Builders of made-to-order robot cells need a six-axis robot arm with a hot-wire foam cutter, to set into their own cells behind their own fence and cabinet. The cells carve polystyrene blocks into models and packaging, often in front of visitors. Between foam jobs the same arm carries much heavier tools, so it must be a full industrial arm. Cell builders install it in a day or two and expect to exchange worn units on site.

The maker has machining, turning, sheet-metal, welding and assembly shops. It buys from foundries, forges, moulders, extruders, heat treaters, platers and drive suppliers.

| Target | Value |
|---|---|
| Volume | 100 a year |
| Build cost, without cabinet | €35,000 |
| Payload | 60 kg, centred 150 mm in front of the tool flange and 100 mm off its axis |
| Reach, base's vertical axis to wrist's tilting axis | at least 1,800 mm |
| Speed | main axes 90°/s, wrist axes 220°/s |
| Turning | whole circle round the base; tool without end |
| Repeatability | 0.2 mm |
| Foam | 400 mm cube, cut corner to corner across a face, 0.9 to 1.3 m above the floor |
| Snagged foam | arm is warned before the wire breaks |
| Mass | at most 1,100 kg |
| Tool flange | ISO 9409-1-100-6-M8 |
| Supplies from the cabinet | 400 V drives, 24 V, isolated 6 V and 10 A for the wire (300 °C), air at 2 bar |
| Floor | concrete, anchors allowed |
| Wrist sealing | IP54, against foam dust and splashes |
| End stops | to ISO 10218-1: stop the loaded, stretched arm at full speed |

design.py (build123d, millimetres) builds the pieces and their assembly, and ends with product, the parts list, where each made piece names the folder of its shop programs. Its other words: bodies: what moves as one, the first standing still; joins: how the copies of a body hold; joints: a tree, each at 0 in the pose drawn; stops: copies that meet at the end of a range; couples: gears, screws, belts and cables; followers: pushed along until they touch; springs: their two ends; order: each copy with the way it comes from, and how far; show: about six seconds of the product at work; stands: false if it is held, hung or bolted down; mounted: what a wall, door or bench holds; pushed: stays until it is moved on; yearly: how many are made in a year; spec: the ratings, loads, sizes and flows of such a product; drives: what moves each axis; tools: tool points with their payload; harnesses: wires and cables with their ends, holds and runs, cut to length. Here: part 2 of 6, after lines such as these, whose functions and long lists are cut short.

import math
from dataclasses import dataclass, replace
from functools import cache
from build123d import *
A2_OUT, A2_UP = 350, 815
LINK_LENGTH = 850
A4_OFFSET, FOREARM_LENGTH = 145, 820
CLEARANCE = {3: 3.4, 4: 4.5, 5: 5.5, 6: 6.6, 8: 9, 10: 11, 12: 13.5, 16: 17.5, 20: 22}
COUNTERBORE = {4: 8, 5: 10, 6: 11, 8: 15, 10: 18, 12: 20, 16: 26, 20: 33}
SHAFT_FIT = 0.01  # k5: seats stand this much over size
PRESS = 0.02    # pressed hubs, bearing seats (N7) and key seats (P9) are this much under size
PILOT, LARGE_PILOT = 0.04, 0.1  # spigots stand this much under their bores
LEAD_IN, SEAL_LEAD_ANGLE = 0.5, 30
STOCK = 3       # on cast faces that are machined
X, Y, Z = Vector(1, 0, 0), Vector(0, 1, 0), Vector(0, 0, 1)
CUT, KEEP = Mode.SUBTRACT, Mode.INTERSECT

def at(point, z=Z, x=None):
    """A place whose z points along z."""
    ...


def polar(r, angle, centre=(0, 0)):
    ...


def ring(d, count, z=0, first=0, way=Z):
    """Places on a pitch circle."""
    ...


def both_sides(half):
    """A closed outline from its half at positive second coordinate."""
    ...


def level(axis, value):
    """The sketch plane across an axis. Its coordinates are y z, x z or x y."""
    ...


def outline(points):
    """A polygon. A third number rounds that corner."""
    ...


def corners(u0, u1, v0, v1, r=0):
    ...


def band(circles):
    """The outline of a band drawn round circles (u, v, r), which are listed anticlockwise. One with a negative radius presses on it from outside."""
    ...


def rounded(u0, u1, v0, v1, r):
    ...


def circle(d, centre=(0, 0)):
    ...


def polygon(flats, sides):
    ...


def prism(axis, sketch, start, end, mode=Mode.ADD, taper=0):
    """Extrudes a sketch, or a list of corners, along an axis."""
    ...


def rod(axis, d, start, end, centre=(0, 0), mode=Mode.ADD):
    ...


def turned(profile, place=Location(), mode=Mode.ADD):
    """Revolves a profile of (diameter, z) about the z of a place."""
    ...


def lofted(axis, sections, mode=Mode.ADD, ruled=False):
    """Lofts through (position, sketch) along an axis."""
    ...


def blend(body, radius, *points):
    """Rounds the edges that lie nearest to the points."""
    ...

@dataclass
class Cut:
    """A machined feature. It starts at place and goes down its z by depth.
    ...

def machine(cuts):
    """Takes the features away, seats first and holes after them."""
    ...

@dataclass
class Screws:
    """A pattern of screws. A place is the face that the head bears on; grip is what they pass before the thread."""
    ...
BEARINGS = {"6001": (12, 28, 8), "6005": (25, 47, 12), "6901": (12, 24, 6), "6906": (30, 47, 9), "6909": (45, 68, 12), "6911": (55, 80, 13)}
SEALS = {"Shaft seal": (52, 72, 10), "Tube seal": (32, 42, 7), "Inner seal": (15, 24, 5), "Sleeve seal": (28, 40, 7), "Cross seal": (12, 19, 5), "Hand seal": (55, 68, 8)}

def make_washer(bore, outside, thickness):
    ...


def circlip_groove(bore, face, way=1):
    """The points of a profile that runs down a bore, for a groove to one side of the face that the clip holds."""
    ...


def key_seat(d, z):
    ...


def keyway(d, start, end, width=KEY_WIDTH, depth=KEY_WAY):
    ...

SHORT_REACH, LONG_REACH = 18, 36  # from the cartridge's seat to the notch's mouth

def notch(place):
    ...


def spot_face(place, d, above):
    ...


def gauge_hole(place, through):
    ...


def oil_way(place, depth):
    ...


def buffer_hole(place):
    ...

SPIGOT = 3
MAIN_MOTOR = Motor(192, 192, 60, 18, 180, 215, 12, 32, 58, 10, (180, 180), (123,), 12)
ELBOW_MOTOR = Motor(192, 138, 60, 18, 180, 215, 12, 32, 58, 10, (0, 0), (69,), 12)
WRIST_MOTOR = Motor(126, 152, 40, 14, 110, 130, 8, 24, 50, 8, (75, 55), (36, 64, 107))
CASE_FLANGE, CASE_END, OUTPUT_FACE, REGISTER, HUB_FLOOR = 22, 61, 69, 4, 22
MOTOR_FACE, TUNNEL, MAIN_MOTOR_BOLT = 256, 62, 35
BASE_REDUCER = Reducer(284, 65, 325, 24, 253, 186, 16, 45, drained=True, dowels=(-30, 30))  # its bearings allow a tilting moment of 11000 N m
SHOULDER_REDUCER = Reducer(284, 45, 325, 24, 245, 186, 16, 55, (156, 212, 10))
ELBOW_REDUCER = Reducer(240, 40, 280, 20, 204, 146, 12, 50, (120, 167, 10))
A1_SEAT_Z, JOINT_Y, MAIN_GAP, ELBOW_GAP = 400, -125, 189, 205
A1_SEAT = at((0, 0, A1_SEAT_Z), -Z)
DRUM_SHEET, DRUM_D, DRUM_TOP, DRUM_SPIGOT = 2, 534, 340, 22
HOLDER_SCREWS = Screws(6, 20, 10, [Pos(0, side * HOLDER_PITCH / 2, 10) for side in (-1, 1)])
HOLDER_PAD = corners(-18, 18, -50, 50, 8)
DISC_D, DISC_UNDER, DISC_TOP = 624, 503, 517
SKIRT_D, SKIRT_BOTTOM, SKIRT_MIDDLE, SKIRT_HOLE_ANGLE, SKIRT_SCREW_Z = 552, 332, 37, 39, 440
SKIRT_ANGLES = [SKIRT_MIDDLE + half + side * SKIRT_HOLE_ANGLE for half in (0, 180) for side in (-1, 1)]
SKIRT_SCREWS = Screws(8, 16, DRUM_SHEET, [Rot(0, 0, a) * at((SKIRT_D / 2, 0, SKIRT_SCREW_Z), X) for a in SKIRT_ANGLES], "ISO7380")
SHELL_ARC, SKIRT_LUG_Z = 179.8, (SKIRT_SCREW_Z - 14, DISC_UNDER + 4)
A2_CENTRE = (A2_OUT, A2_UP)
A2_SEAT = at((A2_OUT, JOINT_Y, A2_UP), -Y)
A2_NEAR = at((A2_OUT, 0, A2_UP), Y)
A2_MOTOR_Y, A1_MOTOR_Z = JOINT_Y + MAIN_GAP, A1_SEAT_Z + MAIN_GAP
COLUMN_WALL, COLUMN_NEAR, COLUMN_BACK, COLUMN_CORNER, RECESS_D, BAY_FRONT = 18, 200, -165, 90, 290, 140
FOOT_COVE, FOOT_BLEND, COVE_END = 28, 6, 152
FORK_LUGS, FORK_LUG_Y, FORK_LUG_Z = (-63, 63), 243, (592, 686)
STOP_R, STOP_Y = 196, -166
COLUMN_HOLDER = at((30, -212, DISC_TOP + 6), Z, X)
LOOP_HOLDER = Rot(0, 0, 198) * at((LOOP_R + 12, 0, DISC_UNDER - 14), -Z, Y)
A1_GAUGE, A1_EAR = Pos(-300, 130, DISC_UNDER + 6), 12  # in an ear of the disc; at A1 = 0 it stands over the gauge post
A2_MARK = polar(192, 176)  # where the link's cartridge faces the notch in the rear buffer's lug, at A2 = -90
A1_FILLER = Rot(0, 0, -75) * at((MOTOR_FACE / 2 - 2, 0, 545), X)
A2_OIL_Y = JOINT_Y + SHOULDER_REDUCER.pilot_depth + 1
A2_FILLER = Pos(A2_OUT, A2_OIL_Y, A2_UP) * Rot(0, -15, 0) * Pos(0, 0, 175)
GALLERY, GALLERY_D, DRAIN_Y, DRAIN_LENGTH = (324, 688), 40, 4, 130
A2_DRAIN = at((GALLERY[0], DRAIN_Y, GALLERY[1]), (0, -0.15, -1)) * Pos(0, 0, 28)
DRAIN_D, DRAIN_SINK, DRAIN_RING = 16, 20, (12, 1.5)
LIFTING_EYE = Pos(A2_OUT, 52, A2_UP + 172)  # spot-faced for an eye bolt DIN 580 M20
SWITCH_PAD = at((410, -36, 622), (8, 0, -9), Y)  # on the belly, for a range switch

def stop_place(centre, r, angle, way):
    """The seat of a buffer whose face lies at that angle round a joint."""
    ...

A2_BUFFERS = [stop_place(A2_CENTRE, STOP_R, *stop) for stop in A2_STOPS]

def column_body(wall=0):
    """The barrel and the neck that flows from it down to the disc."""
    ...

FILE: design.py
def column_room():
    """The hollow of barrel and neck"""
    with BuildPart() as room:
        add(column_body(COLUMN_WALL))
        prism("y", corners(BAY_FRONT + COLUMN_WALL, 600, DISC_TOP + 14, 1100, 20), JOINT_Y + COLUMN_WALL + 1, COLUMN_NEAR, KEEP)
        far, near, cup = JOINT_Y + SHOULDER_REDUCER.pilot_depth + 22, A2_MOTOR_Y - 26, RECESS_D + 2 * COLUMN_WALL
        turned([(0, JOINT_Y), (cup, JOINT_Y), (cup, far), (TUNNEL + 32, far, 6), (TUNNEL + 32, near, 6), (cup, near), (cup, COLUMN_NEAR), (0, COLUMN_NEAR)], A2_NEAR, CUT)
        rod("y", GALLERY_D, far - 1, near + 1, GALLERY, CUT)
        turned([(0, 0), (28, 0), (32, -27), (0, -27)], A2_DRAIN, CUT)
        prism("x", rounded(-45, 25, 560, 760, 30), BAY_FRONT - 5, BAY_FRONT + COLUMN_WALL + 5)
    return room.part


def column_bay():
    """The bay of the A1 motor, open to the top and to the far side"""
    with BuildPart() as bay:
        prism("z", [(COLUMN_BACK + COLUMN_WALL, -200), (BAY_FRONT, -200), (BAY_FRONT, COLUMN_NEAR - 22, 70),
                    (COLUMN_BACK + COLUMN_WALL, COLUMN_NEAR - 22, COLUMN_CORNER - COLUMN_WALL)], DISC_TOP + 8, 1100)
        prism("z", corners(COLUMN_BACK - 20, 0, -200, 156), 630, 1100)
    return bay.part


def column_cove(wall, r):
    """Section of the blend between an upright wall and the disc."""
    y, z = wall - 0.3, DISC_TOP - 0.3
    return outline([(y - 2, z - 4), (y + r + 1, z - 4), (y + r + 1, z), (y, z, r), (y, z + r + 1), (y - 2, z + r + 1)])


def column_casting():
    g = SHOULDER_REDUCER  # the base's has the same pilot and flange
    with BuildPart() as column:
        add(column_body())
        prism("z", [(COLUMN_BACK, -300), (600, -300), (600, COLUMN_NEAR), (COLUMN_BACK, COLUMN_NEAR, COLUMN_CORNER)], DISC_UNDER + 4, 1100, KEEP)
        add(column_bay(), mode=CUT)
        # Disc, the neck on the A1 reducer below it and the motor's pedestal above
        turned([(0, A1_SEAT_Z - STOCK), (g.flange + 7, A1_SEAT_Z - STOCK), (g.flange + 7, DISC_UNDER, 8), (DISC_D, DISC_UNDER, 2), (DISC_D, DISC_TOP - 5, 4), (DISC_D - 120, DISC_TOP),
                (MOTOR_FACE - 4, DISC_TOP), (MOTOR_FACE - 4, A1_MOTOR_Z + STOCK), (0, A1_MOTOR_Z + STOCK)])
        rod("y", g.flange + 3, JOINT_Y - STOCK, JOINT_Y + 10, A2_CENTRE)
        # The skirt's lugs have ramps, so that the hose slides past them
        for a in SKIRT_ANGLES:
            revolve(Rot(0, 0, a - 3) * (Plane.XZ * outline(corners(SKIRT_D / 2 - 12, SKIRT_D / 2 - DRUM_SHEET - 0.2, *SKIRT_LUG_Z))), Axis.Z, 6)
            prism("z", Rot(0, 0, a) * Pos(SKIRT_D / 2, 0) * outline(both_sides([(-25, 14, 30), (-9, 42), (-6, 42)])), *SKIRT_LUG_Z)
        for x in FORK_LUGS:
            prism("y", corners(x - 15, x + 15, *FORK_LUG_Z, 5), COLUMN_NEAR - 12, FORK_LUG_Y)
        prism("y", corners(FORK_LUGS[0] - 38, FORK_LUGS[0], FORK_LUG_Z[1] - 28, FORK_LUG_Z[1], 4), FORK_LUG_Y - 14, FORK_LUG_Y)
        ear = A1_GAUGE.position
        prism("z", band([(ear.X, ear.Y, 14), (0.92 * ear.X, 0.92 * ear.Y, 20)]), ear.Z - A1_EAR, ear.Z)
        # Lugs of the two buffers, and the pad and socket of range switches under the shoulder
        for place, root in zip(A2_BUFFERS, ([(385, 608, 8), (318, 622, 8), (330, 650), (385, 655)], [(140, 835, 8), (150, 780, 8), (184, 790), (187, 830)])):
            face = [(place * Pos(0, side, 0)).position for side in (-21, 21)]
            face.sort(key=lambda p: math.dist((p.X, p.Z), A2_CENTRE))
            prism("y", [(p.X, p.Z) for p in face] + root, STOP_Y - 20, JOINT_Y + 45)
        rod("y", g.flange + 22, STOP_Y - 30, JOINT_Y - STOCK, A2_CENTRE, CUT)
        extrude(SWITCH_PAD * outline(corners(-22, 22, -40, 40, 3)), 20, dir=-Plane(SWITCH_PAD).z_dir)
        prism("y", corners(190, 280, DISC_TOP - 6, 560), JOINT_Y - 2, -80)
        prism("x", corners(JOINT_Y + 8, -88, DISC_TOP + 5, 548, 4), 258, 310, CUT)
        for place, height in ((COLUMN_HOLDER, 10), (LOOP_HOLDER, 18)):
            extrude(place * Pos(0, 0, -height) * outline(HOLDER_PAD), height, dir=Plane(place).z_dir)
        add(column_room(), mode=CUT)
        # Motor recess, and the cored seats and tunnels of both reducers
        turned([(0, JOINT_Y - 9), (g.pilot - 2 * STOCK, JOINT_Y - 9), (g.pilot - 2 * STOCK - 2, JOINT_Y + g.pilot_depth + 6, 3), (TUNNEL, JOINT_Y + g.pilot_depth + 6, 5),
                (TUNNEL, A2_MOTOR_Y + STOCK), (RECESS_D - 6, A2_MOTOR_Y + STOCK, 8), (RECESS_D + 4, 230), (0, 230)], A2_NEAR, CUT)
        turned([(0, A1_SEAT_Z - 9), (g.pilot - 2 * STOCK, A1_SEAT_Z - 9), (g.pilot - 2 * STOCK - 2, DISC_UNDER - 6, 10), (MOTOR_FACE - 44, DISC_UNDER, 10),
                (MOTOR_FACE - 46, A1_MOTOR_Z - 30, 10), (TUNNEL, A1_MOTOR_Z - 28, 5), (TUNNEL, A1_MOTOR_Z + 9), (0, A1_MOTOR_Z + 9)], mode=CUT)
        # Ways of the hose through the disc and of the shoulder motor's leads; window in the belly
        prism("z", band([(-140, -172, 38), (-40, -214, 38)]), DISC_UNDER - 5, DISC_TOP + 5, CUT)
        prism("y", band([(78, 668, 19), (98, 678, 19)]), 130, COLUMN_NEAR + 1, CUT)
        prism("x", [(-38, 548, 4), (44, 548, 4), (10, 592, 20), (-38, 592, 4)], 235, 400, CUT)
        # Rim of the barrel, foot, root of the rear fork lug
        blend(column, 10, (475, 115, 897))
        blend(column, FOOT_BLEND, (253, 113, DISC_TOP))
        blend(column, 6, (FORK_LUGS[0] + 15, COLUMN_NEAR, sum(FORK_LUG_Z) / 2))
        # The foot's cove grows along the near side and runs round the back
        corner = Vector(COLUMN_BACK + COLUMN_CORNER, COLUMN_NEAR - COLUMN_CORNER)
        lofted("x", [(corner.X, column_cove(COLUMN_NEAR, FOOT_COVE)), (COVE_END, column_cove(COLUMN_NEAR, FOOT_BLEND))], ruled=True)
        cove = Plane.YZ * column_cove(COLUMN_CORNER, FOOT_COVE)
        revolve(Pos(corner) * cove, Axis(corner, Z), 90)
        extrude(Pos(corner) * Rot(0, 0, 90) * cove, 2 * corner.Y, dir=-Y)
    return column.part


COLUMN_CUTS = [*BASE_REDUCER.seat(A1_SEAT, MAIN_MOTOR, MAIN_GAP), *SHOULDER_REDUCER.seat(A2_SEAT, MAIN_MOTOR, MAIN_GAP),
               *[Cut("tap", at((x, FORK_LUG_Y, z), Y), 16, 24, blind=True) for x in FORK_LUGS for z in (FORK_LUG_Z[0] + 17, FORK_LUG_Z[1] - 17)],
               *map(buffer_hole, A2_BUFFERS), *HOLDER_SCREWS.tapped(COLUMN_HOLDER), *HOLDER_SCREWS.tapped(LOOP_HOLDER),
               Cut("tap", A1_GAUGE, 8, A1_EAR), *notch(at((A2_OUT + A2_MARK[0], STOP_Y - 20, A2_UP + A2_MARK[1]), -Y)),
               Cut("tap", A1_FILLER, 12, 24), *oil_way(A2_FILLER, 42), *oil_way(A2_DRAIN, 28), Cut("sink", A2_DRAIN, DRAIN_SINK, DRAIN_SINK / 2),
               Cut("drill", at((GALLERY[0], A2_OIL_Y, GALLERY[1]), -Y), 10, DRAIN_Y - A2_OIL_Y + 5, blind=True),
               spot_face(LIFTING_EYE, 42, 5), Cut("tap", LIFTING_EYE, 20, 34, blind=True),
               *[Cut("tap", SWITCH_PAD * Pos(0, v, 0), 8, 12, blind=True) for v in (-14, 14)], *SKIRT_SCREWS.tapped()]


def make_column():
    with BuildPart() as column:
        add(column_casting())
        machine(COLUMN_CUTS)
    return column.part


def make_drain_pipe():
    with BuildPart() as pipe:
        turned([(8, -14), (12, -14), (12, 0), (DRAIN_D, 0), (DRAIN_D, DRAIN_LENGTH, 3), (0, DRAIN_LENGTH), (0, DRAIN_LENGTH - 4), (8, DRAIN_LENGTH - 4)])
        for start, length in ((DRAIN_LENGTH - 38, 8), (DRAIN_LENGTH - 24, 18)):
            prism("z", outline(polygon(19, 6)) - circle(10), start, start + length)
    return pipe.part


# ---------------------------------------------------------------- Link arm
LINK_FACE = JOINT_Y - OUTPUT_FACE + REGISTER
LINK_INNER, LINK_OUTER, LINK_WALL = LINK_FACE - 6, -342, 14
LINK_FOOT_R, LINK_HEAD_R, LINK_PARTING = 146, 116, STOP_Y + 10
LINK_BACK = [(-258, -170), (LINK_OUTER, 70, 300), (LINK_OUTER + 14, 700, 300), (-240, 990)]  # crown of the outer face, as y and z
LINK_A2, LINK_A3 = at((0, JOINT_Y, 0), -Y), at((0, JOINT_Y, LINK_LENGTH), -Y)
LINK_FLOOR = JOINT_Y - OUTPUT_FACE - HUB_FLOOR
LINK_EYES = [(0, 228), (LINK_LENGTH, 182)]
LINK_HOLDERS = [at((0, LINK_FLOOR - 18, 150), -Y, Z), at((0, LINK_FLOOR - 20, LINK_LENGTH - 104), -Y, Z) * Rot(0, -30, 0)]
LINK_BOSS = at((-41, -118, 664), Y)  # the elbow's buffers meet it some 3 degrees past each end of the range
BOSS_FACE, BOSS_ROOT = [(6, 641, 5), (-7, 690, 5), (-82, 684, 5), (-86, 641, 5)], [(10, 632, 8), (-4, 694, 8), (-88, 688, 8), (-94, 632, 8)]
CAM_LUG = (140, 172, -58, 14)
A2_GAUGE, A2_EAR = at((A2_MARK[0], STOP_Y - 20 - LONG_REACH, A2_MARK[1]), -Y), 14
A3_MARK = (-62, -202)  # where the forearm's cartridge faces the notch in the boss, at A3 = 90


def link_body(wall=0):
    with BuildPart() as body:
        extrude(level("y", LINK_INNER - wall) * band([(0, 0, LINK_FOOT_R - wall), (0, LINK_LENGTH, LINK_HEAD_R - wall)]), 170, dir=-Y)
        prism("x", [(-150, -170), *[(y + wall, *rest) for y, *rest in LINK_BACK], (-150, 990)], -200, 200, KEEP)
        rim = [e for e in body.edges() if abs(e.tangent_at(0.5).Y) < 0.9 and not (e.geom_type == GeomType.LINE and abs(e.tangent_at(0.5).X) > 0.99)]
        fillet([e for e in rim if e.center().Y < LINK_INNER - wall - 5], 32 - wall)
        fillet(body.faces().sort_by(Axis.Y)[-1].edges(), 6 if wall else 14)
    return body.part


def link_room():
    """The hose runs through the hollow from one eye to the other"""
    with BuildPart() as room:
        add(link_body(LINK_WALL))
        prism("z", corners(-200, 200, -400, LINK_FLOOR - STOCK - 1), 60, LINK_LENGTH - 50, KEEP)
        for (z, d), inward in zip(LINK_EYES, (1, -1)):
            turned([(0, 0), (d, 0, 6), (d + 10, 140), (0, 140)], at((0, LINK_FLOOR - STOCK, z), -Y))
            prism("y", band([(0, z + inward * 20, d / 2 - 14), (0, z + inward * (d / 2 + 14), 66)]), -400, -280)
        for (x, floor, z), half, tall in ((LINK_BOSS.position - Y * 42, 26, 14), ((0, STOP_Y + 2, STOP_R), 36, 13)):
            prism("y", rounded(x - half, x + half, z - tall, z + tall, 10), LINK_FLOOR - 12, floor)
        for place in LINK_HOLDERS:
            extrude(place * outline(HOLDER_PAD), 40, dir=Y, mode=CUT)
    return room.part


def link_casting():
    inner, outer, first, last = CAM_LUG
    with BuildPart() as link:
        add(link_body())
        for z, d in ((0, SHOULDER_REDUCER.pilot + 6), (LINK_LENGTH, ELBOW_REDUCER.pilot + 8)):
            turned([(0, STOCK), (d, STOCK), (d, -12, 4), (d - 40, -30), (0, -30)], at((0, LINK_FACE, z), Y))
        # Stop bosses, and the lug for a range cam
        lofted("y", [(LINK_INNER - 5, rounded(-66, 66, 166, 226, 14)), (STOP_Y + 8, rounded(-60, 60, 170, 220, 12)), (STOP_Y + 16, rounded(-54, 54, 176, 214, 8))], ruled=True)
        lofted("y", [(LINK_INNER - 5, outline(BOSS_ROOT)), (LINK_BOSS.position.Y + STOCK, outline(BOSS_FACE))], ruled=True)
        revolve(Rot(0, -first, 0) * outline(corners(inner - 10, outer, LINK_INNER - 14, LINK_INNER + 2)), Axis((0, 0, 0), -Y), last - first)
        prism("y", band([(*A2_MARK, 14), (20 - LINK_FOOT_R, A2_MARK[1], 26)]), A2_GAUGE.position.Y + 1 - STOCK, A2_GAUGE.position.Y + A2_EAR)
        add(link_room(), mode=CUT)
        for z, _ in LINK_EYES:
            rod("y", 70, LINK_FLOOR - 9, LINK_FACE + 9, (0, z), CUT)
        blend(link, 8, (0, LINK_INNER, 166), (LINK_BOSS.position.X, LINK_INNER, BOSS_ROOT[0][1]))
        blend(link, 5, (0, LINK_OUTER, 194), (0, LINK_OUTER + 12, 679))
    return link.part


LINK_CUTS = [*SHOULDER_REDUCER.register(LINK_A2, 66), *ELBOW_REDUCER.register(LINK_A3, 66),
             *gauge_hole(A2_GAUGE, A2_EAR), *notch(at((A3_MARK[0], LINK_BOSS.position.Y, LINK_LENGTH + A3_MARK[1]), Y)),
             *[Cut("seat", at((0, LINK_FLOOR - STOCK, z), -Y), d - 13, STOCK, cored=66) for z, d in LINK_EYES],
             *[c for p in LINK_HOLDERS for c in HOLDER_SCREWS.tapped(p)],
             *[Cut("tap", at((u, LINK_INNER + 2, v), Y), 6, 16) for u, v in (polar(CAM_LUG[1] - 11, a) for a in (CAM_LUG[2] + 6, CAM_LUG[3] - 14))],
             Cut("pocket", LINK_BOSS * Pos(0, 0, STOCK), corners(-62, 62, -42, 42, 11), STOCK, above=0.5), Cut("tap", LINK_BOSS, 16, 24, blind=True)]


def make_link_arm():
    with BuildPart() as link:
        add(link_casting())
        machine(LINK_CUTS)
    return link.part


# ---------------------------------------------------------------- Forearm
A3_SEAT = at((0, JOINT_Y, 0), -Y)
A3_MOTOR_Y, A3_MOTOR_TURN = JOINT_Y + ELBOW_GAP, 155
ARM_FRONT, ARM_BACK, ARM_SIDE, ARM_WALL, TUBE_D, SCOOP_D = 400, -213, 94, 12, 184, 390
BULKHEAD = (-140, -120)
MOTOR_PITCH, MOTOR_PLATE, MOTOR_SPACER = 132.5, 12, 70
A4_AXIS = at((0, 0, A4_OFFSET), X, Z)  # its z is the forearm's x
A4_SEAT = A4_AXIS * Pos(0, 0, ARM_FRONT)
CROSS_HOLE, CROSS_HOLE_WAIST = [(226, 88, 28), (250, 84, 28)], 4.5
# Sections of the gear housing: y, radius round the elbow, front, underside and top there
ARM_ROWS = [(JOINT_Y + 32, 158, 325, 100, 196), (-55, 164, 356, 72, 204), (0, 160, 360, 60, 208), (55, 145, 358, 72, 206), (84, 132, 344, 90, 204), (ARM_SIDE, 121, 328, 98, 198)]
# Sections of the belt housing: x, far side, near side, underside, top, corner
BELT_BOX_ROWS = [(ARM_BACK - STOCK, -76, 202, 70, 220, 14), (-110, -78, 202, 70, 228, 24), (70, -70, 88, 90, 222, 30)]
LOWER_BOX = (-75, 75, A4_OFFSET - MOTOR_PITCH - 73, 110)
ARM_PADS, ARM_PAD_TOP = [(160, 200), (-208, -168)], 246
NAME_PAD, NAME_PAD_HEIGHT = corners(244, 330, 128, 186, 4), 2
A3_STOPS = [(-17, -1), (30, 1)]
A3_BUFFERS = [stop_place((0, 0), STOP_R - 16, *stop) for stop in A3_STOPS]
A3_GAUGE = at((A3_MARK[0], LINK_BOSS.position.Y + SHORT_REACH, A3_MARK[1]), Y)
A3_PORTS = [Rot(0, angle, 0) * at((163, JOINT_Y + ELBOW_REDUCER.pilot_depth + 1, 0), X) for angle in (41, 141)]  # whichever is turned down drains, and the other vents and fills
# Ports at the end of the A5 belt
BELT_CAPS = [at((-180, 200, A4_OFFSET), Y), at((-183, LOWER_BOX[0] + 2, 58), -Y), at((-180, 0, LOWER_BOX[2] + 2), -Z)]
ARM_HOLDER = at((152, ARM_SIDE, 112), Y, (-1, 0, 0.6))
# Flanges of the wrist motors
A4_MOTOR = at((ARM_BACK - MOTOR_PLATE, 0, A4_OFFSET - MOTOR_PITCH), X, -Y)
A5_MOTOR = at((ARM_BACK - MOTOR_PLATE, MOTOR_PITCH, A4_OFFSET), X, -Y)
A6_MOTOR = at((ARM_BACK - MOTOR_PLATE - MOTOR_SPACER, 0, A4_OFFSET), X, Y)
PLATE_SCREWS = Screws(6, 25, MOTOR_PLATE, [at((ARM_BACK - MOTOR_PLATE, y, z), -X) for y, z in
                                           ((-64, 209), (66, 211), (191, 209), (191, 81), (66, 79), (64, -49), (-64, -49), (-66, 79))], "ISO10642")
A4_PILOT, A4_PILOT_DEPTH, A4_CASE_D, A4_CASE, A4_OUTPUT_D, A4_FACE = 140, 30, 190, 40, 130, 44
A4_GAUGE_ANGLE = -112
A4_CASE_SCREWS = Screws(8, 45, A4_CASE - 9, ring(164, 12, A4_CASE - 9, A4_GAUGE_ANGLE), sunk=9)
PLATE_PIN = (6, 10, 16)  # diameter, depth in the forearm, length; both holes are blind, and shut it in
PLATE_PINS = [at((ARM_BACK, y, z), -X) for y, z in ((-66, A4_OFFSET), (MOTOR_PITCH, 211))]
BULKHEAD_HOLE = 58
# The outer tube's bearing slides into the bulkhead, where a ring shuts it in
RETAINER, RETAINER_SEAT = (62, 96, 3), at((BULKHEAD[0], 0, A4_OFFSET), -X)
RETAINER_SCREWS = Screws(5, 12, RETAINER[2], ring(84, 4, RETAINER[2], 45))


def gear_housing(wall=0):
    with BuildPart() as housing:
        lofted("y", [(y, band([(0, 0, r - wall), (front - 3 * wall, low + 14 + wall, 14), (front - 3 * wall, high - 14 - wall, 14), (-100, high - 40 - wall, 40)]))
                     for y, r, front, low, high in ARM_ROWS])
    return housing.part


def cross_hole(wall=0):
    """The hose's tunnel, which narrows under the nested shafts."""
    lofted("y", [(y, band([(u, v - waist, r + wall - waist) for u, v, r in CROSS_HOLE])) for y, waist in ((-120, 0), (0, CROSS_HOLE_WAIST), (120, 0))], CUT, ruled=True)


def forearm_room():
    """The hollow that the nested shafts run through"""
    with BuildPart() as room:
        add(gear_housing(ARM_WALL))
        prism("y", corners(BULKHEAD[1], 305, -200, 190), JOINT_Y + ELBOW_REDUCER.pilot_depth + 20, A3_MOTOR_Y - 28, KEEP)
        rod("y", TUNNEL + 28, JOINT_Y, A3_MOTOR_Y, mode=CUT)
        turned([(0, BULKHEAD[0] - 5), (BULKHEAD_HOLE, BULKHEAD[0] - 5), (BULKHEAD_HOLE, BULKHEAD[1] + 2), (TUBE_D - 2 * ARM_WALL - 16, BULKHEAD[1] + 2, 8), (TUBE_D - 2 * ARM_WALL, 100),
                (TUBE_D - 2 * ARM_WALL, ARM_FRONT - 60), (A4_PILOT - 2 * STOCK, ARM_FRONT - 40), (A4_PILOT - 2 * STOCK, ARM_FRONT + 9), (0, ARM_FRONT + 9)], A4_AXIS)
        cross_hole(9)
        rod("y", 30, A3_MOTOR_Y - 32, ARM_SIDE, polar(ELBOW_MOTOR.bolt_circle / 2, A3_MOTOR_TURN - 45), CUT)
    return room.part


def belt_room():
    """The room of the two rear belts"""
    low = A4_OFFSET - MOTOR_PITCH
    with BuildPart() as room:
        prism("x", [(-57, low - 57, 14), (57, low - 57, 14), (57, A4_OFFSET - 57, 10), (MOTOR_PITCH + 55, A4_OFFSET - 57, 14), (MOTOR_PITCH + 55, A4_OFFSET + 57, 14),
                    (-57, A4_OFFSET + 57, 14)], ARM_BACK - 9, BULKHEAD[0] - STOCK)
        prism("z", [(BULKHEAD[0] - 10, 88), (-62, 88, 6), (-62, 152, 6), (-110, 184, 20), (BULKHEAD[0] - 10, 184)], A4_OFFSET - 10, A4_OFFSET + 66)
        rod("y", SCOOP_D + 20, ARM_SIDE - 20, 300, mode=CUT)
    return room.part


def forearm_casting():
    g = ELBOW_REDUCER
    with BuildPart() as box:
        lofted("x", [(x, rounded(*rest)) for x, *rest in BELT_BOX_ROWS], ruled=True)
        turned([(0, ARM_SIDE - 2), (SCOOP_D - 16, ARM_SIDE - 2, 30), (SCOOP_D + 4, 230), (0, 230)], at((0, 0, 0), Y), CUT)
    with BuildPart() as arm:
        add(gear_housing())
        turned([(0, JOINT_Y - STOCK), (g.flange + 10, JOINT_Y - STOCK), (g.flange + 12, JOINT_Y + 8), (312, JOINT_Y + 34), (0, JOINT_Y + 34)], at((0, 0, 0), Y))
        turned([(0, -150), (TUBE_D - 30, -150), (TUBE_D, 60), (TUBE_D, ARM_FRONT - 16), (A4_CASE_D, ARM_FRONT - 10), (A4_CASE_D, ARM_FRONT + STOCK), (0, ARM_FRONT + STOCK)], A4_AXIS * Rot(0, 0, 180))
        add(box.part)
        prism("x", corners(*LOWER_BOX, 14), ARM_BACK - STOCK, -100)
        for x0, x1 in ARM_PADS:
            prism("z", corners(x0, x1, -60, 60, 4), 190, ARM_PAD_TOP)
        # Lug between the two buffers, and the gauge's lug under the elbow
        ends = [(p * Pos(0, side, 0)).position for p in A3_BUFFERS for side in (-21, 21)]
        prism("y", [(p.X, p.Z) for p in ends], STOP_Y - 20, -70)
        gauge = A3_GAUGE.position
        prism("y", band([(gauge.X, gauge.Z, 15), (-30, -125, 45)]), JOINT_Y + 12, gauge.Y + STOCK - 1)
        add(forearm_room(), mode=CUT)
        add(belt_room(), mode=CUT)
        turned([(0, JOINT_Y - 9), (g.pilot - 2 * STOCK, JOINT_Y - 9), (g.pilot - 2 * STOCK - 2, JOINT_Y + g.pilot_depth + 6, 3), (TUNNEL, JOINT_Y + g.pilot_depth + 6, 5),
                (TUNNEL, A3_MOTOR_Y + STOCK), (MOTOR_FACE + 4, A3_MOTOR_Y + STOCK), (MOTOR_FACE + 16, ARM_SIDE + 6), (0, ARM_SIDE + 6)], at((0, 0, 0), Y), CUT)
        cross_hole()
        # The housing flows into the tube; root of the rear pad, edge of the scoop, mouths of the hose's tunnel
        blend(arm, 12, (212, 69, 206), (204, -74, 199))
        blend(arm, 4, (ARM_PADS[1][1], 0, 224))
        blend(arm, 8, (-47, 162, 186))
        blend(arm, 6, (277, ARM_SIDE, 80), (277, -ARM_SIDE, 80))
        prism("y", NAME_PAD, ARM_SIDE - 1, ARM_SIDE + NAME_PAD_HEIGHT, taper=20)
    return arm.part


FOREARM_CUTS = [*ELBOW_REDUCER.seat(A3_SEAT * Rot(0, 0, A3_MOTOR_TURN), ELBOW_MOTOR, ELBOW_GAP),
                Cut("seat", A4_SEAT * Pos(0, 0, STOCK), A4_CASE_D + 10, STOCK, cored=A4_PILOT - 10),
                Cut("bore", A4_SEAT, A4_PILOT, A4_PILOT_DEPTH + 2, cored=A4_PILOT - 10), *A4_CASE_SCREWS.tapped(A4_SEAT),
                Cut("pocket", at((ARM_BACK - STOCK, 0, 0), -X, -Y), corners(-212, 86, LOWER_BOX[2] - 10, 230, 20), STOCK), *PLATE_SCREWS.tapped(),
                Cut("seat", RETAINER_SEAT * Pos(0, 0, STOCK), RETAINER[1] + 2, STOCK, cored=BULKHEAD_HOLE - 4), *RETAINER_SCREWS.tapped(RETAINER_SEAT),
                Cut("bore", RETAINER_SEAT, *BEARINGS["6909"][1:], cored=BULKHEAD_HOLE - 4),
                *[Cut("ream", p, PLATE_PIN[0], PLATE_PIN[1] + 1, blind=True) for p in PLATE_PINS], *[c for p in A3_PORTS for c in oil_way(p, 52)],
                *[c for p in BELT_CAPS for c in (spot_face(p, 56, 5), Cut("bore", p, 40, 18))],
                *map(buffer_hole, A3_BUFFERS), *gauge_hole(A3_GAUGE, A3_GAUGE.position.Y - JOINT_Y - 12), *HOLDER_SCREWS.tapped(ARM_HOLDER),
                *[Cut("tap", Pos(sum(pad) / 2, y, ARM_PAD_TOP), 8, 12, blind=True) for pad in ARM_PADS for y in (-46, 46)]]


def make_forearm():
    with BuildPart() as arm:
        add(forearm_casting())
        machine(FOREARM_CUTS)
    return arm.part

MOTOR_PLATE_OUTLINE = [(-75, LOWER_BOX[2], 14), (75, LOWER_BOX[2], 14), (75, 70, 11), (202, 70, 14), (202, 220, 14), (-75, 220, 14)]
# The two belt motors slide in slots to slacken and tension their belts, and are clamped by tapped bars that lie in the plate's back.
# The bars are captive: their inner ends lie under a keeper, their outer ends under the forearm's face
BELT_TAKE_UP, NUT_BAR, NUT_BAR_SHIFT, NUT_BAR_FLOOR = 3, (134, 16, 6), 5, 5.5
BELT_MOTORS, MOTOR_BOLT_HALF = (A4_MOTOR * Rot(0, 0, -90), A5_MOTOR), WRIST_MOTOR.bolt_circle / 2 / math.sqrt(2)  # x points to the nested shafts
NUT_BARS = [p * Pos(0, side * MOTOR_BOLT_HALF, NUT_BAR_FLOOR) for p in BELT_MOTORS for side in (-1, 1)]
NUT_BAR_OUTLINE = corners(NUT_BAR_SHIFT - NUT_BAR[0] / 2, NUT_BAR_SHIFT + NUT_BAR[0] / 2, -NUT_BAR[1] / 2, NUT_BAR[1] / 2, 6)
BAR_KEEPERS, BAR_KEEPER_OUTLINE, BAR_KEEPER_THICK = [p * Pos(65, 0, MOTOR_PLATE) for p in BELT_MOTORS], corners(-6, 6, -52, 52, 3), 2
BAR_KEEPER_SCREWS = Screws(4, 8, BAR_KEEPER_THICK, [Pos(0, side * 22, BAR_KEEPER_THICK) for side in (-1, 1)], "ISO7380")
NUT_BAR_CUTS = [Cut("tap", Pos(side * MOTOR_BOLT_HALF, 0, NUT_BAR[2]), WRIST_MOTOR.bolt, NUT_BAR[2]) for side in (-1, 1)]
WRIST_MOTOR_SCREWS, A6_MOTOR_SCREWS = WRIST_MOTOR.screws(25, NUT_BAR_FLOOR), WRIST_MOTOR.screws(95, MOTOR_SPACER)
SPACER_FACE = A6_MOTOR * Pos(0, 0, MOTOR_SPACER)


def slide_way(place, length, width, radius, depth):
    return Cut("pocket", place, corners(-length / 2 - BELT_TAKE_UP, length / 2 + BELT_TAKE_UP, -width / 2, width / 2, radius), depth)


CLIP_POST = at((ARM_BACK - MOTOR_PLATE / 2, MOTOR_PLATE_OUTLINE[3][0], A4_OFFSET), Y)  # takes a clip for a tool's lead
MOTOR_PLATE_CUTS = [Cut("bore", SPACER_FACE * Pos(0, 0, MOTOR_PLATE), WRIST_MOTOR.pilot, MOTOR_PLATE, cored=WRIST_MOTOR.pilot - 4), *A6_MOTOR_SCREWS.tapped(A6_MOTOR, MOTOR_PLATE),
                    *[slide_way(p * Pos(NUT_BAR_SHIFT, 0, MOTOR_PLATE - NUT_BAR_FLOOR), NUT_BAR[0] + 0.6, NUT_BAR[1] + 0.6, 5.5, MOTOR_PLATE - NUT_BAR_FLOOR) for p in NUT_BARS],
                    *[slide_way(p * Pos(side * MOTOR_BOLT_HALF, 0, 0), 9, 9, 4.4, NUT_BAR_FLOOR) for p in NUT_BARS for side in (-1, 1)],
                    *[c for p in BAR_KEEPERS for c in BAR_KEEPER_SCREWS.tapped(p)],
                    *[Cut("ream", p * Rot(180, 0, 0), PLATE_PIN[0] + PRESS, PLATE_PIN[2] - PLATE_PIN[1] + 1, blind=True) for p in PLATE_PINS], *PLATE_SCREWS.clear(), Cut("tap", CLIP_POST, 6, 12)]
MOTOR_SLOTS = [band([(*tuple((p * Pos(side * BELT_TAKE_UP, 0, 0)).position)[1:], WRIST_MOTOR.pilot / 2 + 0.3) for side in (-1, 1)]) for p in BELT_MOTORS]


def make_clip_post():
    with BuildPart() as post:
        turned([(0, -9), (6, -9), (6, 0), (20, 0), (20, 14, 2), (8, 14), (8, 3), (0, 3)])
    return post.part


def make_motor_plate():
    with BuildPart() as plate:
        prism("x", MOTOR_PLATE_OUTLINE, ARM_BACK - MOTOR_PLATE, ARM_BACK)
        for slot in MOTOR_SLOTS:
            prism("x", slot, ARM_BACK - MOTOR_PLATE, ARM_BACK, CUT)
        machine(MOTOR_PLATE_CUTS)
    return plate.part


@cache
def make_nut_bar():
    with BuildPart() as bar:
        prism("z", NUT_BAR_OUTLINE, 0, NUT_BAR[2])
        machine(NUT_BAR_CUTS)
    return bar.part


@cache
def make_bar_keeper():
    with BuildPart() as keeper:
        prism("z", BAR_KEEPER_OUTLINE, 0, BAR_KEEPER_THICK)
        machine(BAR_KEEPER_SCREWS.clear())
    return keeper.part


def make_bearing_retainer():
    with BuildPart() as retainer:
        add(make_washer(*RETAINER))
        machine(RETAINER_SCREWS.clear())
    return retainer.part


SPACER_OUTLINE = corners(*(side * WRIST_MOTOR.square / 2 for side in (-1, 1, -1, 1)), 16)
SPACER_CLIP, CLIP_EYE, CLIP_SCREW = at((-WRIST_MOTOR.square / 2, -10, 52), -X, Y), (0, 17, 8.5), Screws(5, 10, 2, [Pos(0, 0, 2)])
COUPLING_SCREW_X, COUPLING_SCREW_R = -234, 18
SPACER_PLUG = at((COUPLING_SCREW_R, WRIST_MOTOR.square / 2, COUPLING_SCREW_X - A6_MOTOR.position.X), Y)  # the key reaches the coupling's clamp screw here
SPACER_CUTS = [*CLIP_SCREW.tapped(SPACER_CLIP), Cut("tap", SPACER_PLUG, 8, 24),
               Cut("seat", Pos(0, 0, MOTOR_SPACER + SPIGOT), 90, MOTOR_SPACER), Cut("bore", Rot(180, 0, 0), WRIST_MOTOR.pilot, SPIGOT + 1),
               *[Cut("drill", p, CLEARANCE[WRIST_MOTOR.bolt], MOTOR_SPACER) for p in ring(WRIST_MOTOR.bolt_circle, 4, MOTOR_SPACER, 45)]]


def make_motor_spacer():
    """Sets the middle motor back, behind its coupling"""
    with BuildPart() as spacer:
        prism("z", SPACER_OUTLINE, 0, MOTOR_SPACER)
        rod("z", WRIST_MOTOR.pilot - LARGE_PILOT, MOTOR_SPACER, MOTOR_SPACER + SPIGOT)
        machine(SPACER_CUTS)
    return spacer.part


@cache
def make_belt_cap():
    """Closes a port through which a belt is held open for its motor's pulley, looked at and measured. Its gripping ribs are"""
    with BuildPart() as cap:
        turned([(0, -2), (35, -2), (35, -10), (39, -10), (40.09, -8), (40.09, 0), (54, 0), (54, 4, 2), (0, 4)])
    return cap.part


# ---------------------------------------------------------------- Mitre gears
# Bought in matched pairs, hardened and ground
MODULE, SMALL_TEETH, LARGE_TEETH, BACKLASH = 2.5, 20, 30, 0.3
FACE_WIDTH = {SMALL_TEETH: 8, LARGE_TEETH: 11}
INNER_D, MIDDLE_D, OUTER_D = 12, 30, 45  # seats on the three nested shafts
HOLLOW_D, HOLLOW_NOSE = 25, 22
SMALL_BACK, CROSS_BACK, TUBE_BACK = 35, 56, 66  # mounting distances
# Each gear is pressed up to a ring or shim, which takes its thrust and is chosen to set the mesh
SMALL_RING, LARGE_RING, GEAR_SHIM = (INNER_D + 0.1, 15.5, 5), (MIDDLE_D + 0.1, 35, 4), (HOLLOW_NOSE + 0.1, 30, 3)


def cone_point(teeth, height, toe=False):
    """Diameter and z at a height over the pitch cone, on the heel or the toe. The apex is the origin."""
    distance = MODULE * teeth / math.sqrt(2)
    share = 1 - FACE_WIDTH[teeth] / distance if toe else 1
    return share * (distance + height) * math.sqrt(2), share * (distance - height) / math.sqrt(2)


def gear_rim(teeth):
    root, tip = -1.2 * MODULE - 0.6, MODULE
    return [cone_point(teeth, root, True), cone_point(teeth, tip, True), cone_point(teeth, tip), cone_point(teeth, root)]


def gap_section(teeth):
    """A tooth gap where it crosses z = 1: the 20 degree involute of the back cone, in facets."""
    pitch_r, angle = MODULE * teeth / math.sqrt(2), math.radians(20)
    flank = []
    for height in (-1.2, -0.6, 0, 0.55, 1.15):
        pressure = math.acos(min(1, pitch_r * math.cos(angle) / (pitch_r + height * MODULE)))
        half = (math.pi * MODULE + BACKLASH) / 4 / pitch_r + math.tan(pressure) - pressure - math.tan(angle) + angle
        d, z = cone_point(teeth, height * MODULE)
        flank.append(polar(d / 2 / z, math.degrees(half) * math.sqrt(2)))
    return both_sides(flank)


def tooth_gaps(teeth):
    ends = (cone_point(teeth, MODULE, True)[1] - 1, cone_point(teeth, -1.2 * MODULE)[1] + 1)
    gap = Solid.make_loft([Wire.make_polygon([(u * z, v * z, z) for u, v in gap_section(teeth)]) for z in ends], ruled=True)
    add([Rot(0, 0, 360 * k / teeth) * gap for k in range(teeth)], mode=CUT)


@cache
def make_mitre_gear(teeth, bore, hub, back):
    """A large gear is dished, so that the small one on the same axis lies in it."""
    rim = gear_rim(teeth)[teeth == SMALL_TEETH:]
    front = rim[0][1]
    with BuildPart() as gear:
        turned([(bore - PRESS, front + LEAD_IN), (bore + 1, front), *rim, (hub, rim[-1][1]), (hub, back), (bore + 1, back), (bore - PRESS, back - LEAD_IN)])
        tooth_gaps(teeth)
        keyway(bore, 0, back)
    return gear.part


SMALL_GEAR, HOLLOW_GEAR = (SMALL_TEETH, INNER_D, 22, SMALL_BACK), (SMALL_TEETH, HOLLOW_NOSE, 32, SMALL_BACK)
TUBE_GEAR, CROSS_GEAR = (LARGE_TEETH, MIDDLE_D, 40, TUBE_BACK), (LARGE_TEETH, INNER_D, 24, CROSS_BACK)
GEAR_FRONT, GEAR_KEY = 18, 27  # the shaft's end and the key's middle in a small gear

# ---------------------------------------------------------------- Pulleys and belts, HTD 5M
PULLEY_TEETH, PULLEY_D, PULLEY_WIDTH, PULLEY_FLANGE_D, PULLEY_FLANGE = 40, 62.52, 22, 68, 1.5
GROOVE_D, GROOVE_DEPTH, BELT_WIDTH, BELT_BACK = 3.2, 2.2, 15, 1.7
# Bore, hub diameter, hub length, kind. The motors' pulleys have no flanges, so that they slide into their belts
CROSS_PULLEY, TUBE_PULLEY = (INNER_D - PRESS, 24, 0, "bush"), (HOLLOW_D - PRESS, 31, 2, "bush")
MOTOR_PULLEY = (WRIST_MOTOR.shaft - PRESS, 40, 14, "motor")
PULLEY_BEARING = 4.5  # depth of the middle tube's bearing in the outer pulley, behind its circlip
MIDDLE_PULLEY, OUTER_PULLEY = (MIDDLE_D - PRESS, 35, 2 + PULLEY_BEARING, "plain"), (OUTER_D - PRESS, 52, 25, "bearing")
ROLLER_D, ROLLER_WIDTH, ROLLER_THROW, ROLLER_GRIP, ROLLER_POST = 36, 20, 4, 14, (8.4, 16, 23)


@cache
def make_pulley(bore, hub, length, kind):
    end, seat, deep = PULLEY_WIDTH + length, BEARINGS["6906"][1] - PRESS / 2, PULLEY_BEARING + BEARINGS["6906"][2]
    mouth = [(bore, deep), (seat, deep), *circlip_groove(seat, PULLEY_BEARING, -1), (seat, LEAD_IN), (seat + 1, 0)] if kind == "bearing" else [(bore, LEAD_IN), (bore + 1, 0)]
    rim = [(PULLEY_D - 5, 0), (PULLEY_D, 2.5), (PULLEY_D, PULLEY_WIDTH - 2.5), (PULLEY_D - 5, PULLEY_WIDTH)] if kind == "motor" else [(PULLEY_D, 0), (PULLEY_D, PULLEY_WIDTH)]
    with BuildPart() as wheel:
        turned([*mouth, *rim, *([(hub, PULLEY_WIDTH), (hub, end)] if length else []), (bore + 1, end), (bore, end - LEAD_IN)])
        with BuildSketch():
            with PolarLocations(PULLEY_D / 2 - GROOVE_DEPTH + GROOVE_D, PULLEY_TEETH):
                SlotOverall(2 * GROOVE_D, GROOVE_D)
        extrude(amount=PULLEY_WIDTH, mode=CUT)
        for z in (0, PULLEY_WIDTH - PULLEY_FLANGE) if kind != "motor" else ():
            prism("z", circle(PULLEY_FLANGE_D) - circle(54), z, z + PULLEY_FLANGE)
        for turn in (90, 270) if kind == "bush" else ():
            prism("z", Pos(*polar(19, turn)) * outline(polygon(3, 6)), 0, 3, CUT)
        keyway(round(bore), deep if kind == "bearing" else 0, end, *((WRIST_MOTOR.key, 3.3) if kind == "motor" else ()))
    return wheel.part


@cache
def make_belt(centres, roller=None):
    """The belt's back."""
    edge = (PULLEY_WIDTH - BELT_WIDTH) / 2
    with BuildPart() as belt:
        for back, mode in ((BELT_BACK, Mode.ADD), (0, CUT)):
            pressed = [(*roller, back - BELT_BACK - ROLLER_D / 2)] if roller else []
            prism("z", band([(0, 0, PULLEY_D / 2 + back), (centres, 0, PULLEY_D / 2 + back), *pressed]), edge, edge + BELT_WIDTH, mode)
    return belt.part


@cache
def make_tension_roller():
    """Swung about its screw until the belt has its tension."""
    (bore, hub, _), top = ROLLER_POST, 2 + ROLLER_WIDTH
    with BuildPart() as roller:
        rod("z", hub, 0, 2)
        rod("z", ROLLER_D, 2, top, (ROLLER_THROW, 0))
        turned([(0, 0), (bore, 0), (bore, ROLLER_GRIP), (COUNTERBORE[8], ROLLER_GRIP), (COUNTERBORE[8], top), (0, top)], mode=CUT)
    return roller.part


# ---------------------------------------------------------------- Nested shafts, with z along the forearm's x
CROSS_X = -256
APEX = FOREARM_LENGTH + CROSS_X
A5_BELT_X, A4_BELT_X = ARM_BACK + 2, ARM_BACK + 26
# Outside and bore as drawn: 2 and 2.5 of air lie between the shafts. The inner one whirls at over 5000 rpm, and runs at 3170 at most
OUTER_STOCK, MIDDLE_STOCK, INNER_STOCK = (48, 38), (33, 23), 19
# The three long shafts are one pack, built on the bench, in which each is held both ways by its rear bearing.
# Their front ends plug in: the outer one into the A4 reducer, the others on to the two short shafts of the wrist
REAR_BEARING, TAIL_BEARING = A4_BELT_X + PULLEY_BEARING, A5_BELT_X - 9  # of the middle tube, and of the inner shaft, clear of the pulley's press fit
OUTER_BACK, MIDDLE_BACK, INNER_BACK = REAR_BEARING + 11, TAIL_BEARING - 4, -243
OUTER_FRONT, MIDDLE_END, INNER_END = ARM_FRONT + 30, ARM_FRONT + 18, ARM_FRONT - 6
OUTER_FLOAT = 1  # end room between the outer tube's shoulder and the reducer's input
# Each short shaft is held both ways by its front bearing, behind which a seal keeps the wrist's oil in. Its rear bearing floats
MIDDLE_FRONT, MIDDLE_BEARING, MIDDLE_COLLAR = APEX - SMALL_BACK - 1, APEX - TUBE_BACK - LARGE_RING[2] - BEARINGS["6906"][2], ARM_FRONT + 61
INNER_FRONT, INNER_BEARING, INNER_COLLAR = APEX - GEAR_FRONT, APEX - SMALL_BACK - SMALL_RING[2] - BEARINGS["6901"][2], MIDDLE_END + 9
TUBE_SEAL_X, INNER_SEAL_X = MIDDLE_BEARING - 2 - SEALS["Tube seal"][2], INNER_BEARING - 2 - SEALS["Inner seal"][2]
RELIEF_D, GEAR_SEAT_END = MIDDLE_D - 0.5, INNER_BEARING - 5  # no hub is pressed on where a bearing lies inside
SPLINE_MODULE, SPLINE_ANGLE, SPLINE_PLAY, SPLINE_GAP = 0.5, 25, 0.04, 1  # involute, centred on the flanks
LONG_NECK, SHORT_NECK = 11, 6  # behind the teeth of a long and of a short shaft
COUPLING_D, COUPLING_X, COUPLING_HUB = 49, (-283, -225), 18
COUPLING_SCREWS = Screws(5, 16, 7, [at((-COUPLING_SCREW_R, 6.25, z), Y) for z in (sum(COUPLING_X) - COUPLING_SCREW_X, COUPLING_SCREW_X)], sunk=18)


def shaft_end(d, z, way):
    """The chamfer at the end of a seat, in the order in which the profile runs."""
    return [(d - 1, z), (d + SHAFT_FIT, z - way * LEAD_IN)][::-way]


def bore_mouth(d, z, way):
    """The chamfer of a bore, in a profile that runs down it."""
    return [(d + 2 * LEAD_IN, z), (d, z - way * LEAD_IN)][::way]


@dataclass(frozen=True)
class Spline:
    """A plug-in joint. Its sleeve is bonded on the long shaft, and slides in grease on to the short one."""
    teeth: int
    length: float
    sleeve: float
    funnel: float  # catches the short shaft, however the long one sags in the tube round it

    def diameter(self, modules):
        return SPLINE_MODULE * (self.teeth + 2 * modules)

    @property
    def tip(self):
        return self.diameter(1)

    @property
    def neck(self):
        return self.diameter(-1.4)

    def section(self, heights=(-1.25, 0, 1.1), play=SPLINE_PLAY):
        """Of a shaft or a broach. The involutes are in facets"""
        angle, flank = math.radians(SPLINE_ANGLE), []
        for d in map(self.diameter, heights):
            pressure = math.acos(min(1, self.diameter(0) * math.cos(angle) / d))
            flank.append((d / 2, math.degrees((math.pi * SPLINE_MODULE / 2 - play) / self.diameter(0) + math.tan(angle) - angle - math.tan(pressure) + pressure)))
        return [polar(r, 360 * k / self.teeth + side * half) for k in range(self.teeth) for side in (-1, 1) for r, half in flank[::-side]]

    @property
    def broach(self):
        return self.section((-0.6, 0.3, 1.2), 0)

    def end(self, body, z, way):
        """The blank of a shaft's end, with the neck that the hob runs out in, in the order in which the profile runs."""
        start, shoulder = z - way * self.length, z - way * (self.length + (LONG_NECK if way > 0 else SHORT_NECK))
        return [(body, shoulder), (self.neck, shoulder), (self.neck, start), (self.tip, start), (self.tip, z - way * 1.5), (self.neck, z)][::way]

    @property
    def sleeve_profile(self):
        """z = 0 is the long shaft's end."""
        bore, back, front = self.diameter(-0.5), -self.length - LONG_NECK, SPLINE_GAP + self.length
        return [*bore_mouth(bore, back, -1), (self.sleeve, back), (self.sleeve, front), (bore + 2 * self.funnel, front), (bore, front - self.funnel)]


MIDDLE_SPLINE, INNER_SPLINE = Spline(57, 16, 35, 2.5), Spline(21, 14, 20, 3)
OUTER_TUBE = [(OUTER_STOCK[1], OUTER_BACK), *shaft_end(OUTER_D, OUTER_BACK, -1), *[(d, BULKHEAD[0] + BEARINGS["6909"][2]) for d in (OUTER_D + SHAFT_FIT, OUTER_STOCK[0])],
              *[(d, ARM_FRONT - A4_PILOT_DEPTH - OUTER_FLOAT) for d in (OUTER_STOCK[0], OUTER_D + SHAFT_FIT)], *shaft_end(OUTER_D, OUTER_FRONT, 1), (OUTER_STOCK[1], OUTER_FRONT)]
MIDDLE_LAND, INNER_LAND, TUBE_SEAT = SEALS["Tube seal"][0], SEALS["Inner seal"][0], BEARINGS["6901"][1]  # H6, so that these small bearings keep their play
MIDDLE_TUBE = [(RELIEF_D, MIDDLE_BACK), (RELIEF_D, A5_BELT_X), (MIDDLE_D + SHAFT_FIT, A5_BELT_X + 1), *[(d, REAR_BEARING + BEARINGS["6906"][2]) for d in (MIDDLE_D + SHAFT_FIT, MIDDLE_STOCK[0])],
               *MIDDLE_SPLINE.end(MIDDLE_STOCK[0], MIDDLE_END, 1), (MIDDLE_STOCK[1], MIDDLE_END), (MIDDLE_STOCK[1], A5_BELT_X), (TUBE_SEAT, A5_BELT_X),
               *circlip_groove(TUBE_SEAT, TAIL_BEARING + BEARINGS["6901"][2]), *circlip_groove(TUBE_SEAT, TAIL_BEARING, -1), *bore_mouth(TUBE_SEAT, MIDDLE_BACK, -1)]
INNER_SHAFT = [(0, INNER_BACK), *shaft_end(INNER_D, INNER_BACK, -1), *[(d, TAIL_BEARING + BEARINGS["6901"][2]) for d in (INNER_D + SHAFT_FIT, INNER_LAND)], (INNER_LAND, A5_BELT_X + 2),
               (INNER_STOCK, A5_BELT_X + 2), *INNER_SPLINE.end(INNER_STOCK, INNER_END, 1), (0, INNER_END)]
TUBE_MITRE_BACK, PINION_BACK, TUBE_MITRE_BORE = MIDDLE_END + SPLINE_GAP, INNER_END + SPLINE_GAP, 21
TUBE_MITRE_SHAFT = [*MIDDLE_SPLINE.end(RELIEF_D, TUBE_MITRE_BACK, -1), (RELIEF_D, MIDDLE_COLLAR - 11), (MIDDLE_D + SHAFT_FIT, MIDDLE_COLLAR - 10), (MIDDLE_D + SHAFT_FIT, MIDDLE_COLLAR),
                    (MIDDLE_LAND - 1, MIDDLE_COLLAR), (MIDDLE_LAND, MIDDLE_COLLAR + 2), (MIDDLE_LAND, MIDDLE_BEARING), (MIDDLE_D + SHAFT_FIT, MIDDLE_BEARING),
                    (MIDDLE_D + SHAFT_FIT, GEAR_SEAT_END), (RELIEF_D, GEAR_SEAT_END + 1), (RELIEF_D, MIDDLE_FRONT),
                    *bore_mouth(TUBE_SEAT, MIDDLE_FRONT, 1), *circlip_groove(TUBE_SEAT, INNER_BEARING + BEARINGS["6901"][2]), *circlip_groove(TUBE_SEAT, INNER_BEARING, -1),
                    (TUBE_SEAT, INNER_SEAL_X), (TUBE_MITRE_BORE, INNER_SEAL_X), (TUBE_MITRE_BORE, INNER_COLLAR + 2), (TUBE_SEAT, INNER_COLLAR + 2), *bore_mouth(TUBE_SEAT, TUBE_MITRE_BACK, -1)]
PINION_SHAFT = [(0, PINION_BACK), *INNER_SPLINE.end(INNER_SPLINE.tip, PINION_BACK, -1), (INNER_SPLINE.tip, INNER_COLLAR - 8), (INNER_D + SHAFT_FIT, INNER_COLLAR - 7),
                (INNER_D + SHAFT_FIT, INNER_COLLAR), (INNER_LAND, INNER_COLLAR), (INNER_LAND, INNER_BEARING - 1), (INNER_LAND - 1, INNER_BEARING), (INNER_D + SHAFT_FIT, INNER_BEARING),
                *shaft_end(INNER_D, INNER_FRONT, 1), (0, INNER_FRONT)]
OUTER_KEYS, MIDDLE_KEY, TUBE_MITRE_KEY, PINION_KEY = (OUTER_BACK + 9, OUTER_FRONT - 14), (MIDDLE_D, A5_BELT_X + 15), (MIDDLE_D, APEX - TUBE_BACK + 6.5), (INNER_D, APEX - GEAR_KEY)
# Each splined end: its joint, and where its teeth start
MIDDLE_TEETH, TUBE_MITRE_TEETH = (MIDDLE_SPLINE, MIDDLE_END - MIDDLE_SPLINE.length), (MIDDLE_SPLINE, TUBE_MITRE_BACK)
INNER_TEETH, PINION_TEETH = (INNER_SPLINE, INNER_END - INNER_SPLINE.length), (INNER_SPLINE, PINION_BACK)


def keyed_shaft(profile, seats, cuts=(), teeth=None):
    with BuildPart() as shaft:
        turned(profile, Rot(0, 0, 180))
        if teeth:
            spline, start = teeth
            prism("z", circle(spline.sleeve) - outline(spline.section()), start, start + spline.length, CUT)
        machine([key_seat(d, z) for d, z in seats] + list(cuts))
    return shaft.part


def make_outer_tube():
    return keyed_shaft(OUTER_TUBE, [(OUTER_D, z) for z in OUTER_KEYS])


def make_middle_tube():
    return keyed_shaft(MIDDLE_TUBE, [MIDDLE_KEY], teeth=MIDDLE_TEETH)


def make_inner_shaft():
    return keyed_shaft(INNER_SHAFT, [], teeth=INNER_TEETH)


def make_tube_mitre_shaft():
    return keyed_shaft(TUBE_MITRE_SHAFT, [TUBE_MITRE_KEY], teeth=TUBE_MITRE_TEETH)


def make_pinion_shaft():
    return keyed_shaft(PINION_SHAFT, [PINION_KEY], teeth=PINION_TEETH)


def spline_sleeve(spline):
    with BuildPart() as sleeve:
        turned(spline.sleeve_profile)
        prism("z", spline.broach, -spline.length - LONG_NECK, SPLINE_GAP + spline.length, CUT)
    return sleeve.part


def make_large_spline_sleeve():
    return spline_sleeve(MIDDLE_SPLINE)


def make_small_spline_sleeve():
    return spline_sleeve(INNER_SPLINE)


def make_coupling():
    """Its bellows take up what the motor stands off the shaft's line. It stays on the motor, and slides on to the inner shaft."""
    (start, end), motor_bore, shaft_bore = COUPLING_X, WRIST_MOTOR.shaft + SHAFT_FIT, INNER_D + SHAFT_FIT
    low, high = start + COUPLING_HUB, end - COUPLING_HUB
    folds = [(COUPLING_D - (2 if k % 2 else 10), low + k * (high - low) / 8) for k in range(9)]
    with BuildPart() as coupling:
        turned([(motor_bore, start), (COUPLING_D, start), (COUPLING_D, low), *folds, (COUPLING_D, high), (COUPLING_D, end), *bore_mouth(shaft_bore, end, 1), (shaft_bore, high),
                (36, high), (36, low), (motor_bore, low)], Rot(0, 0, 180))
        keyway(WRIST_MOTOR.shaft, start, low, WRIST_MOTOR.key, 3.3)
        for slit in ((start, low - 2), (high + 2, end)):
            prism("z", corners(-COUPLING_D, 0, -0.75, 0.75), *slit, CUT)
        machine(COUPLING_SCREWS.clear() + COUPLING_SCREWS.tapped(through=22))
    return coupling.part


# ---------------------------------------------------------------- Axis 4: hollow cycloidal unit and wrist ring, on A4_SEAT
RING_D, RING_FACE, RING_PILOT, WRIST_FLANGE = 184, 74, 90, 12
WRIST_BACK = ARM_FRONT + RING_FACE - FOREARM_LENGTH
A4_OUTPUT = at((ARM_FRONT - FOREARM_LENGTH, 0, 0), X, Z)  # in the wrist's frame
A4_OUTPUT_SCREWS = Screws(8, 35, RING_FACE - 9 - A4_FACE, ring(110, 12, RING_FACE - 9, 15), sunk=9)
WRIST_SCREWS = Screws(6, 20, WRIST_FLANGE - 4, ring(168, 20, RING_FACE + WRIST_FLANGE - 4, 9))  # the casting overhangs some of them, which are torqued with a flat bit ratchet
# The gauge of A4: a block on a flat of the unit's case holds the cartridge, which faces a notched lug on the ring. Their z points outward and their y forward
GAUGE_FLAT, GAUGE_UP, GAUGE_BLOCK_THICK = 91, 19, 12
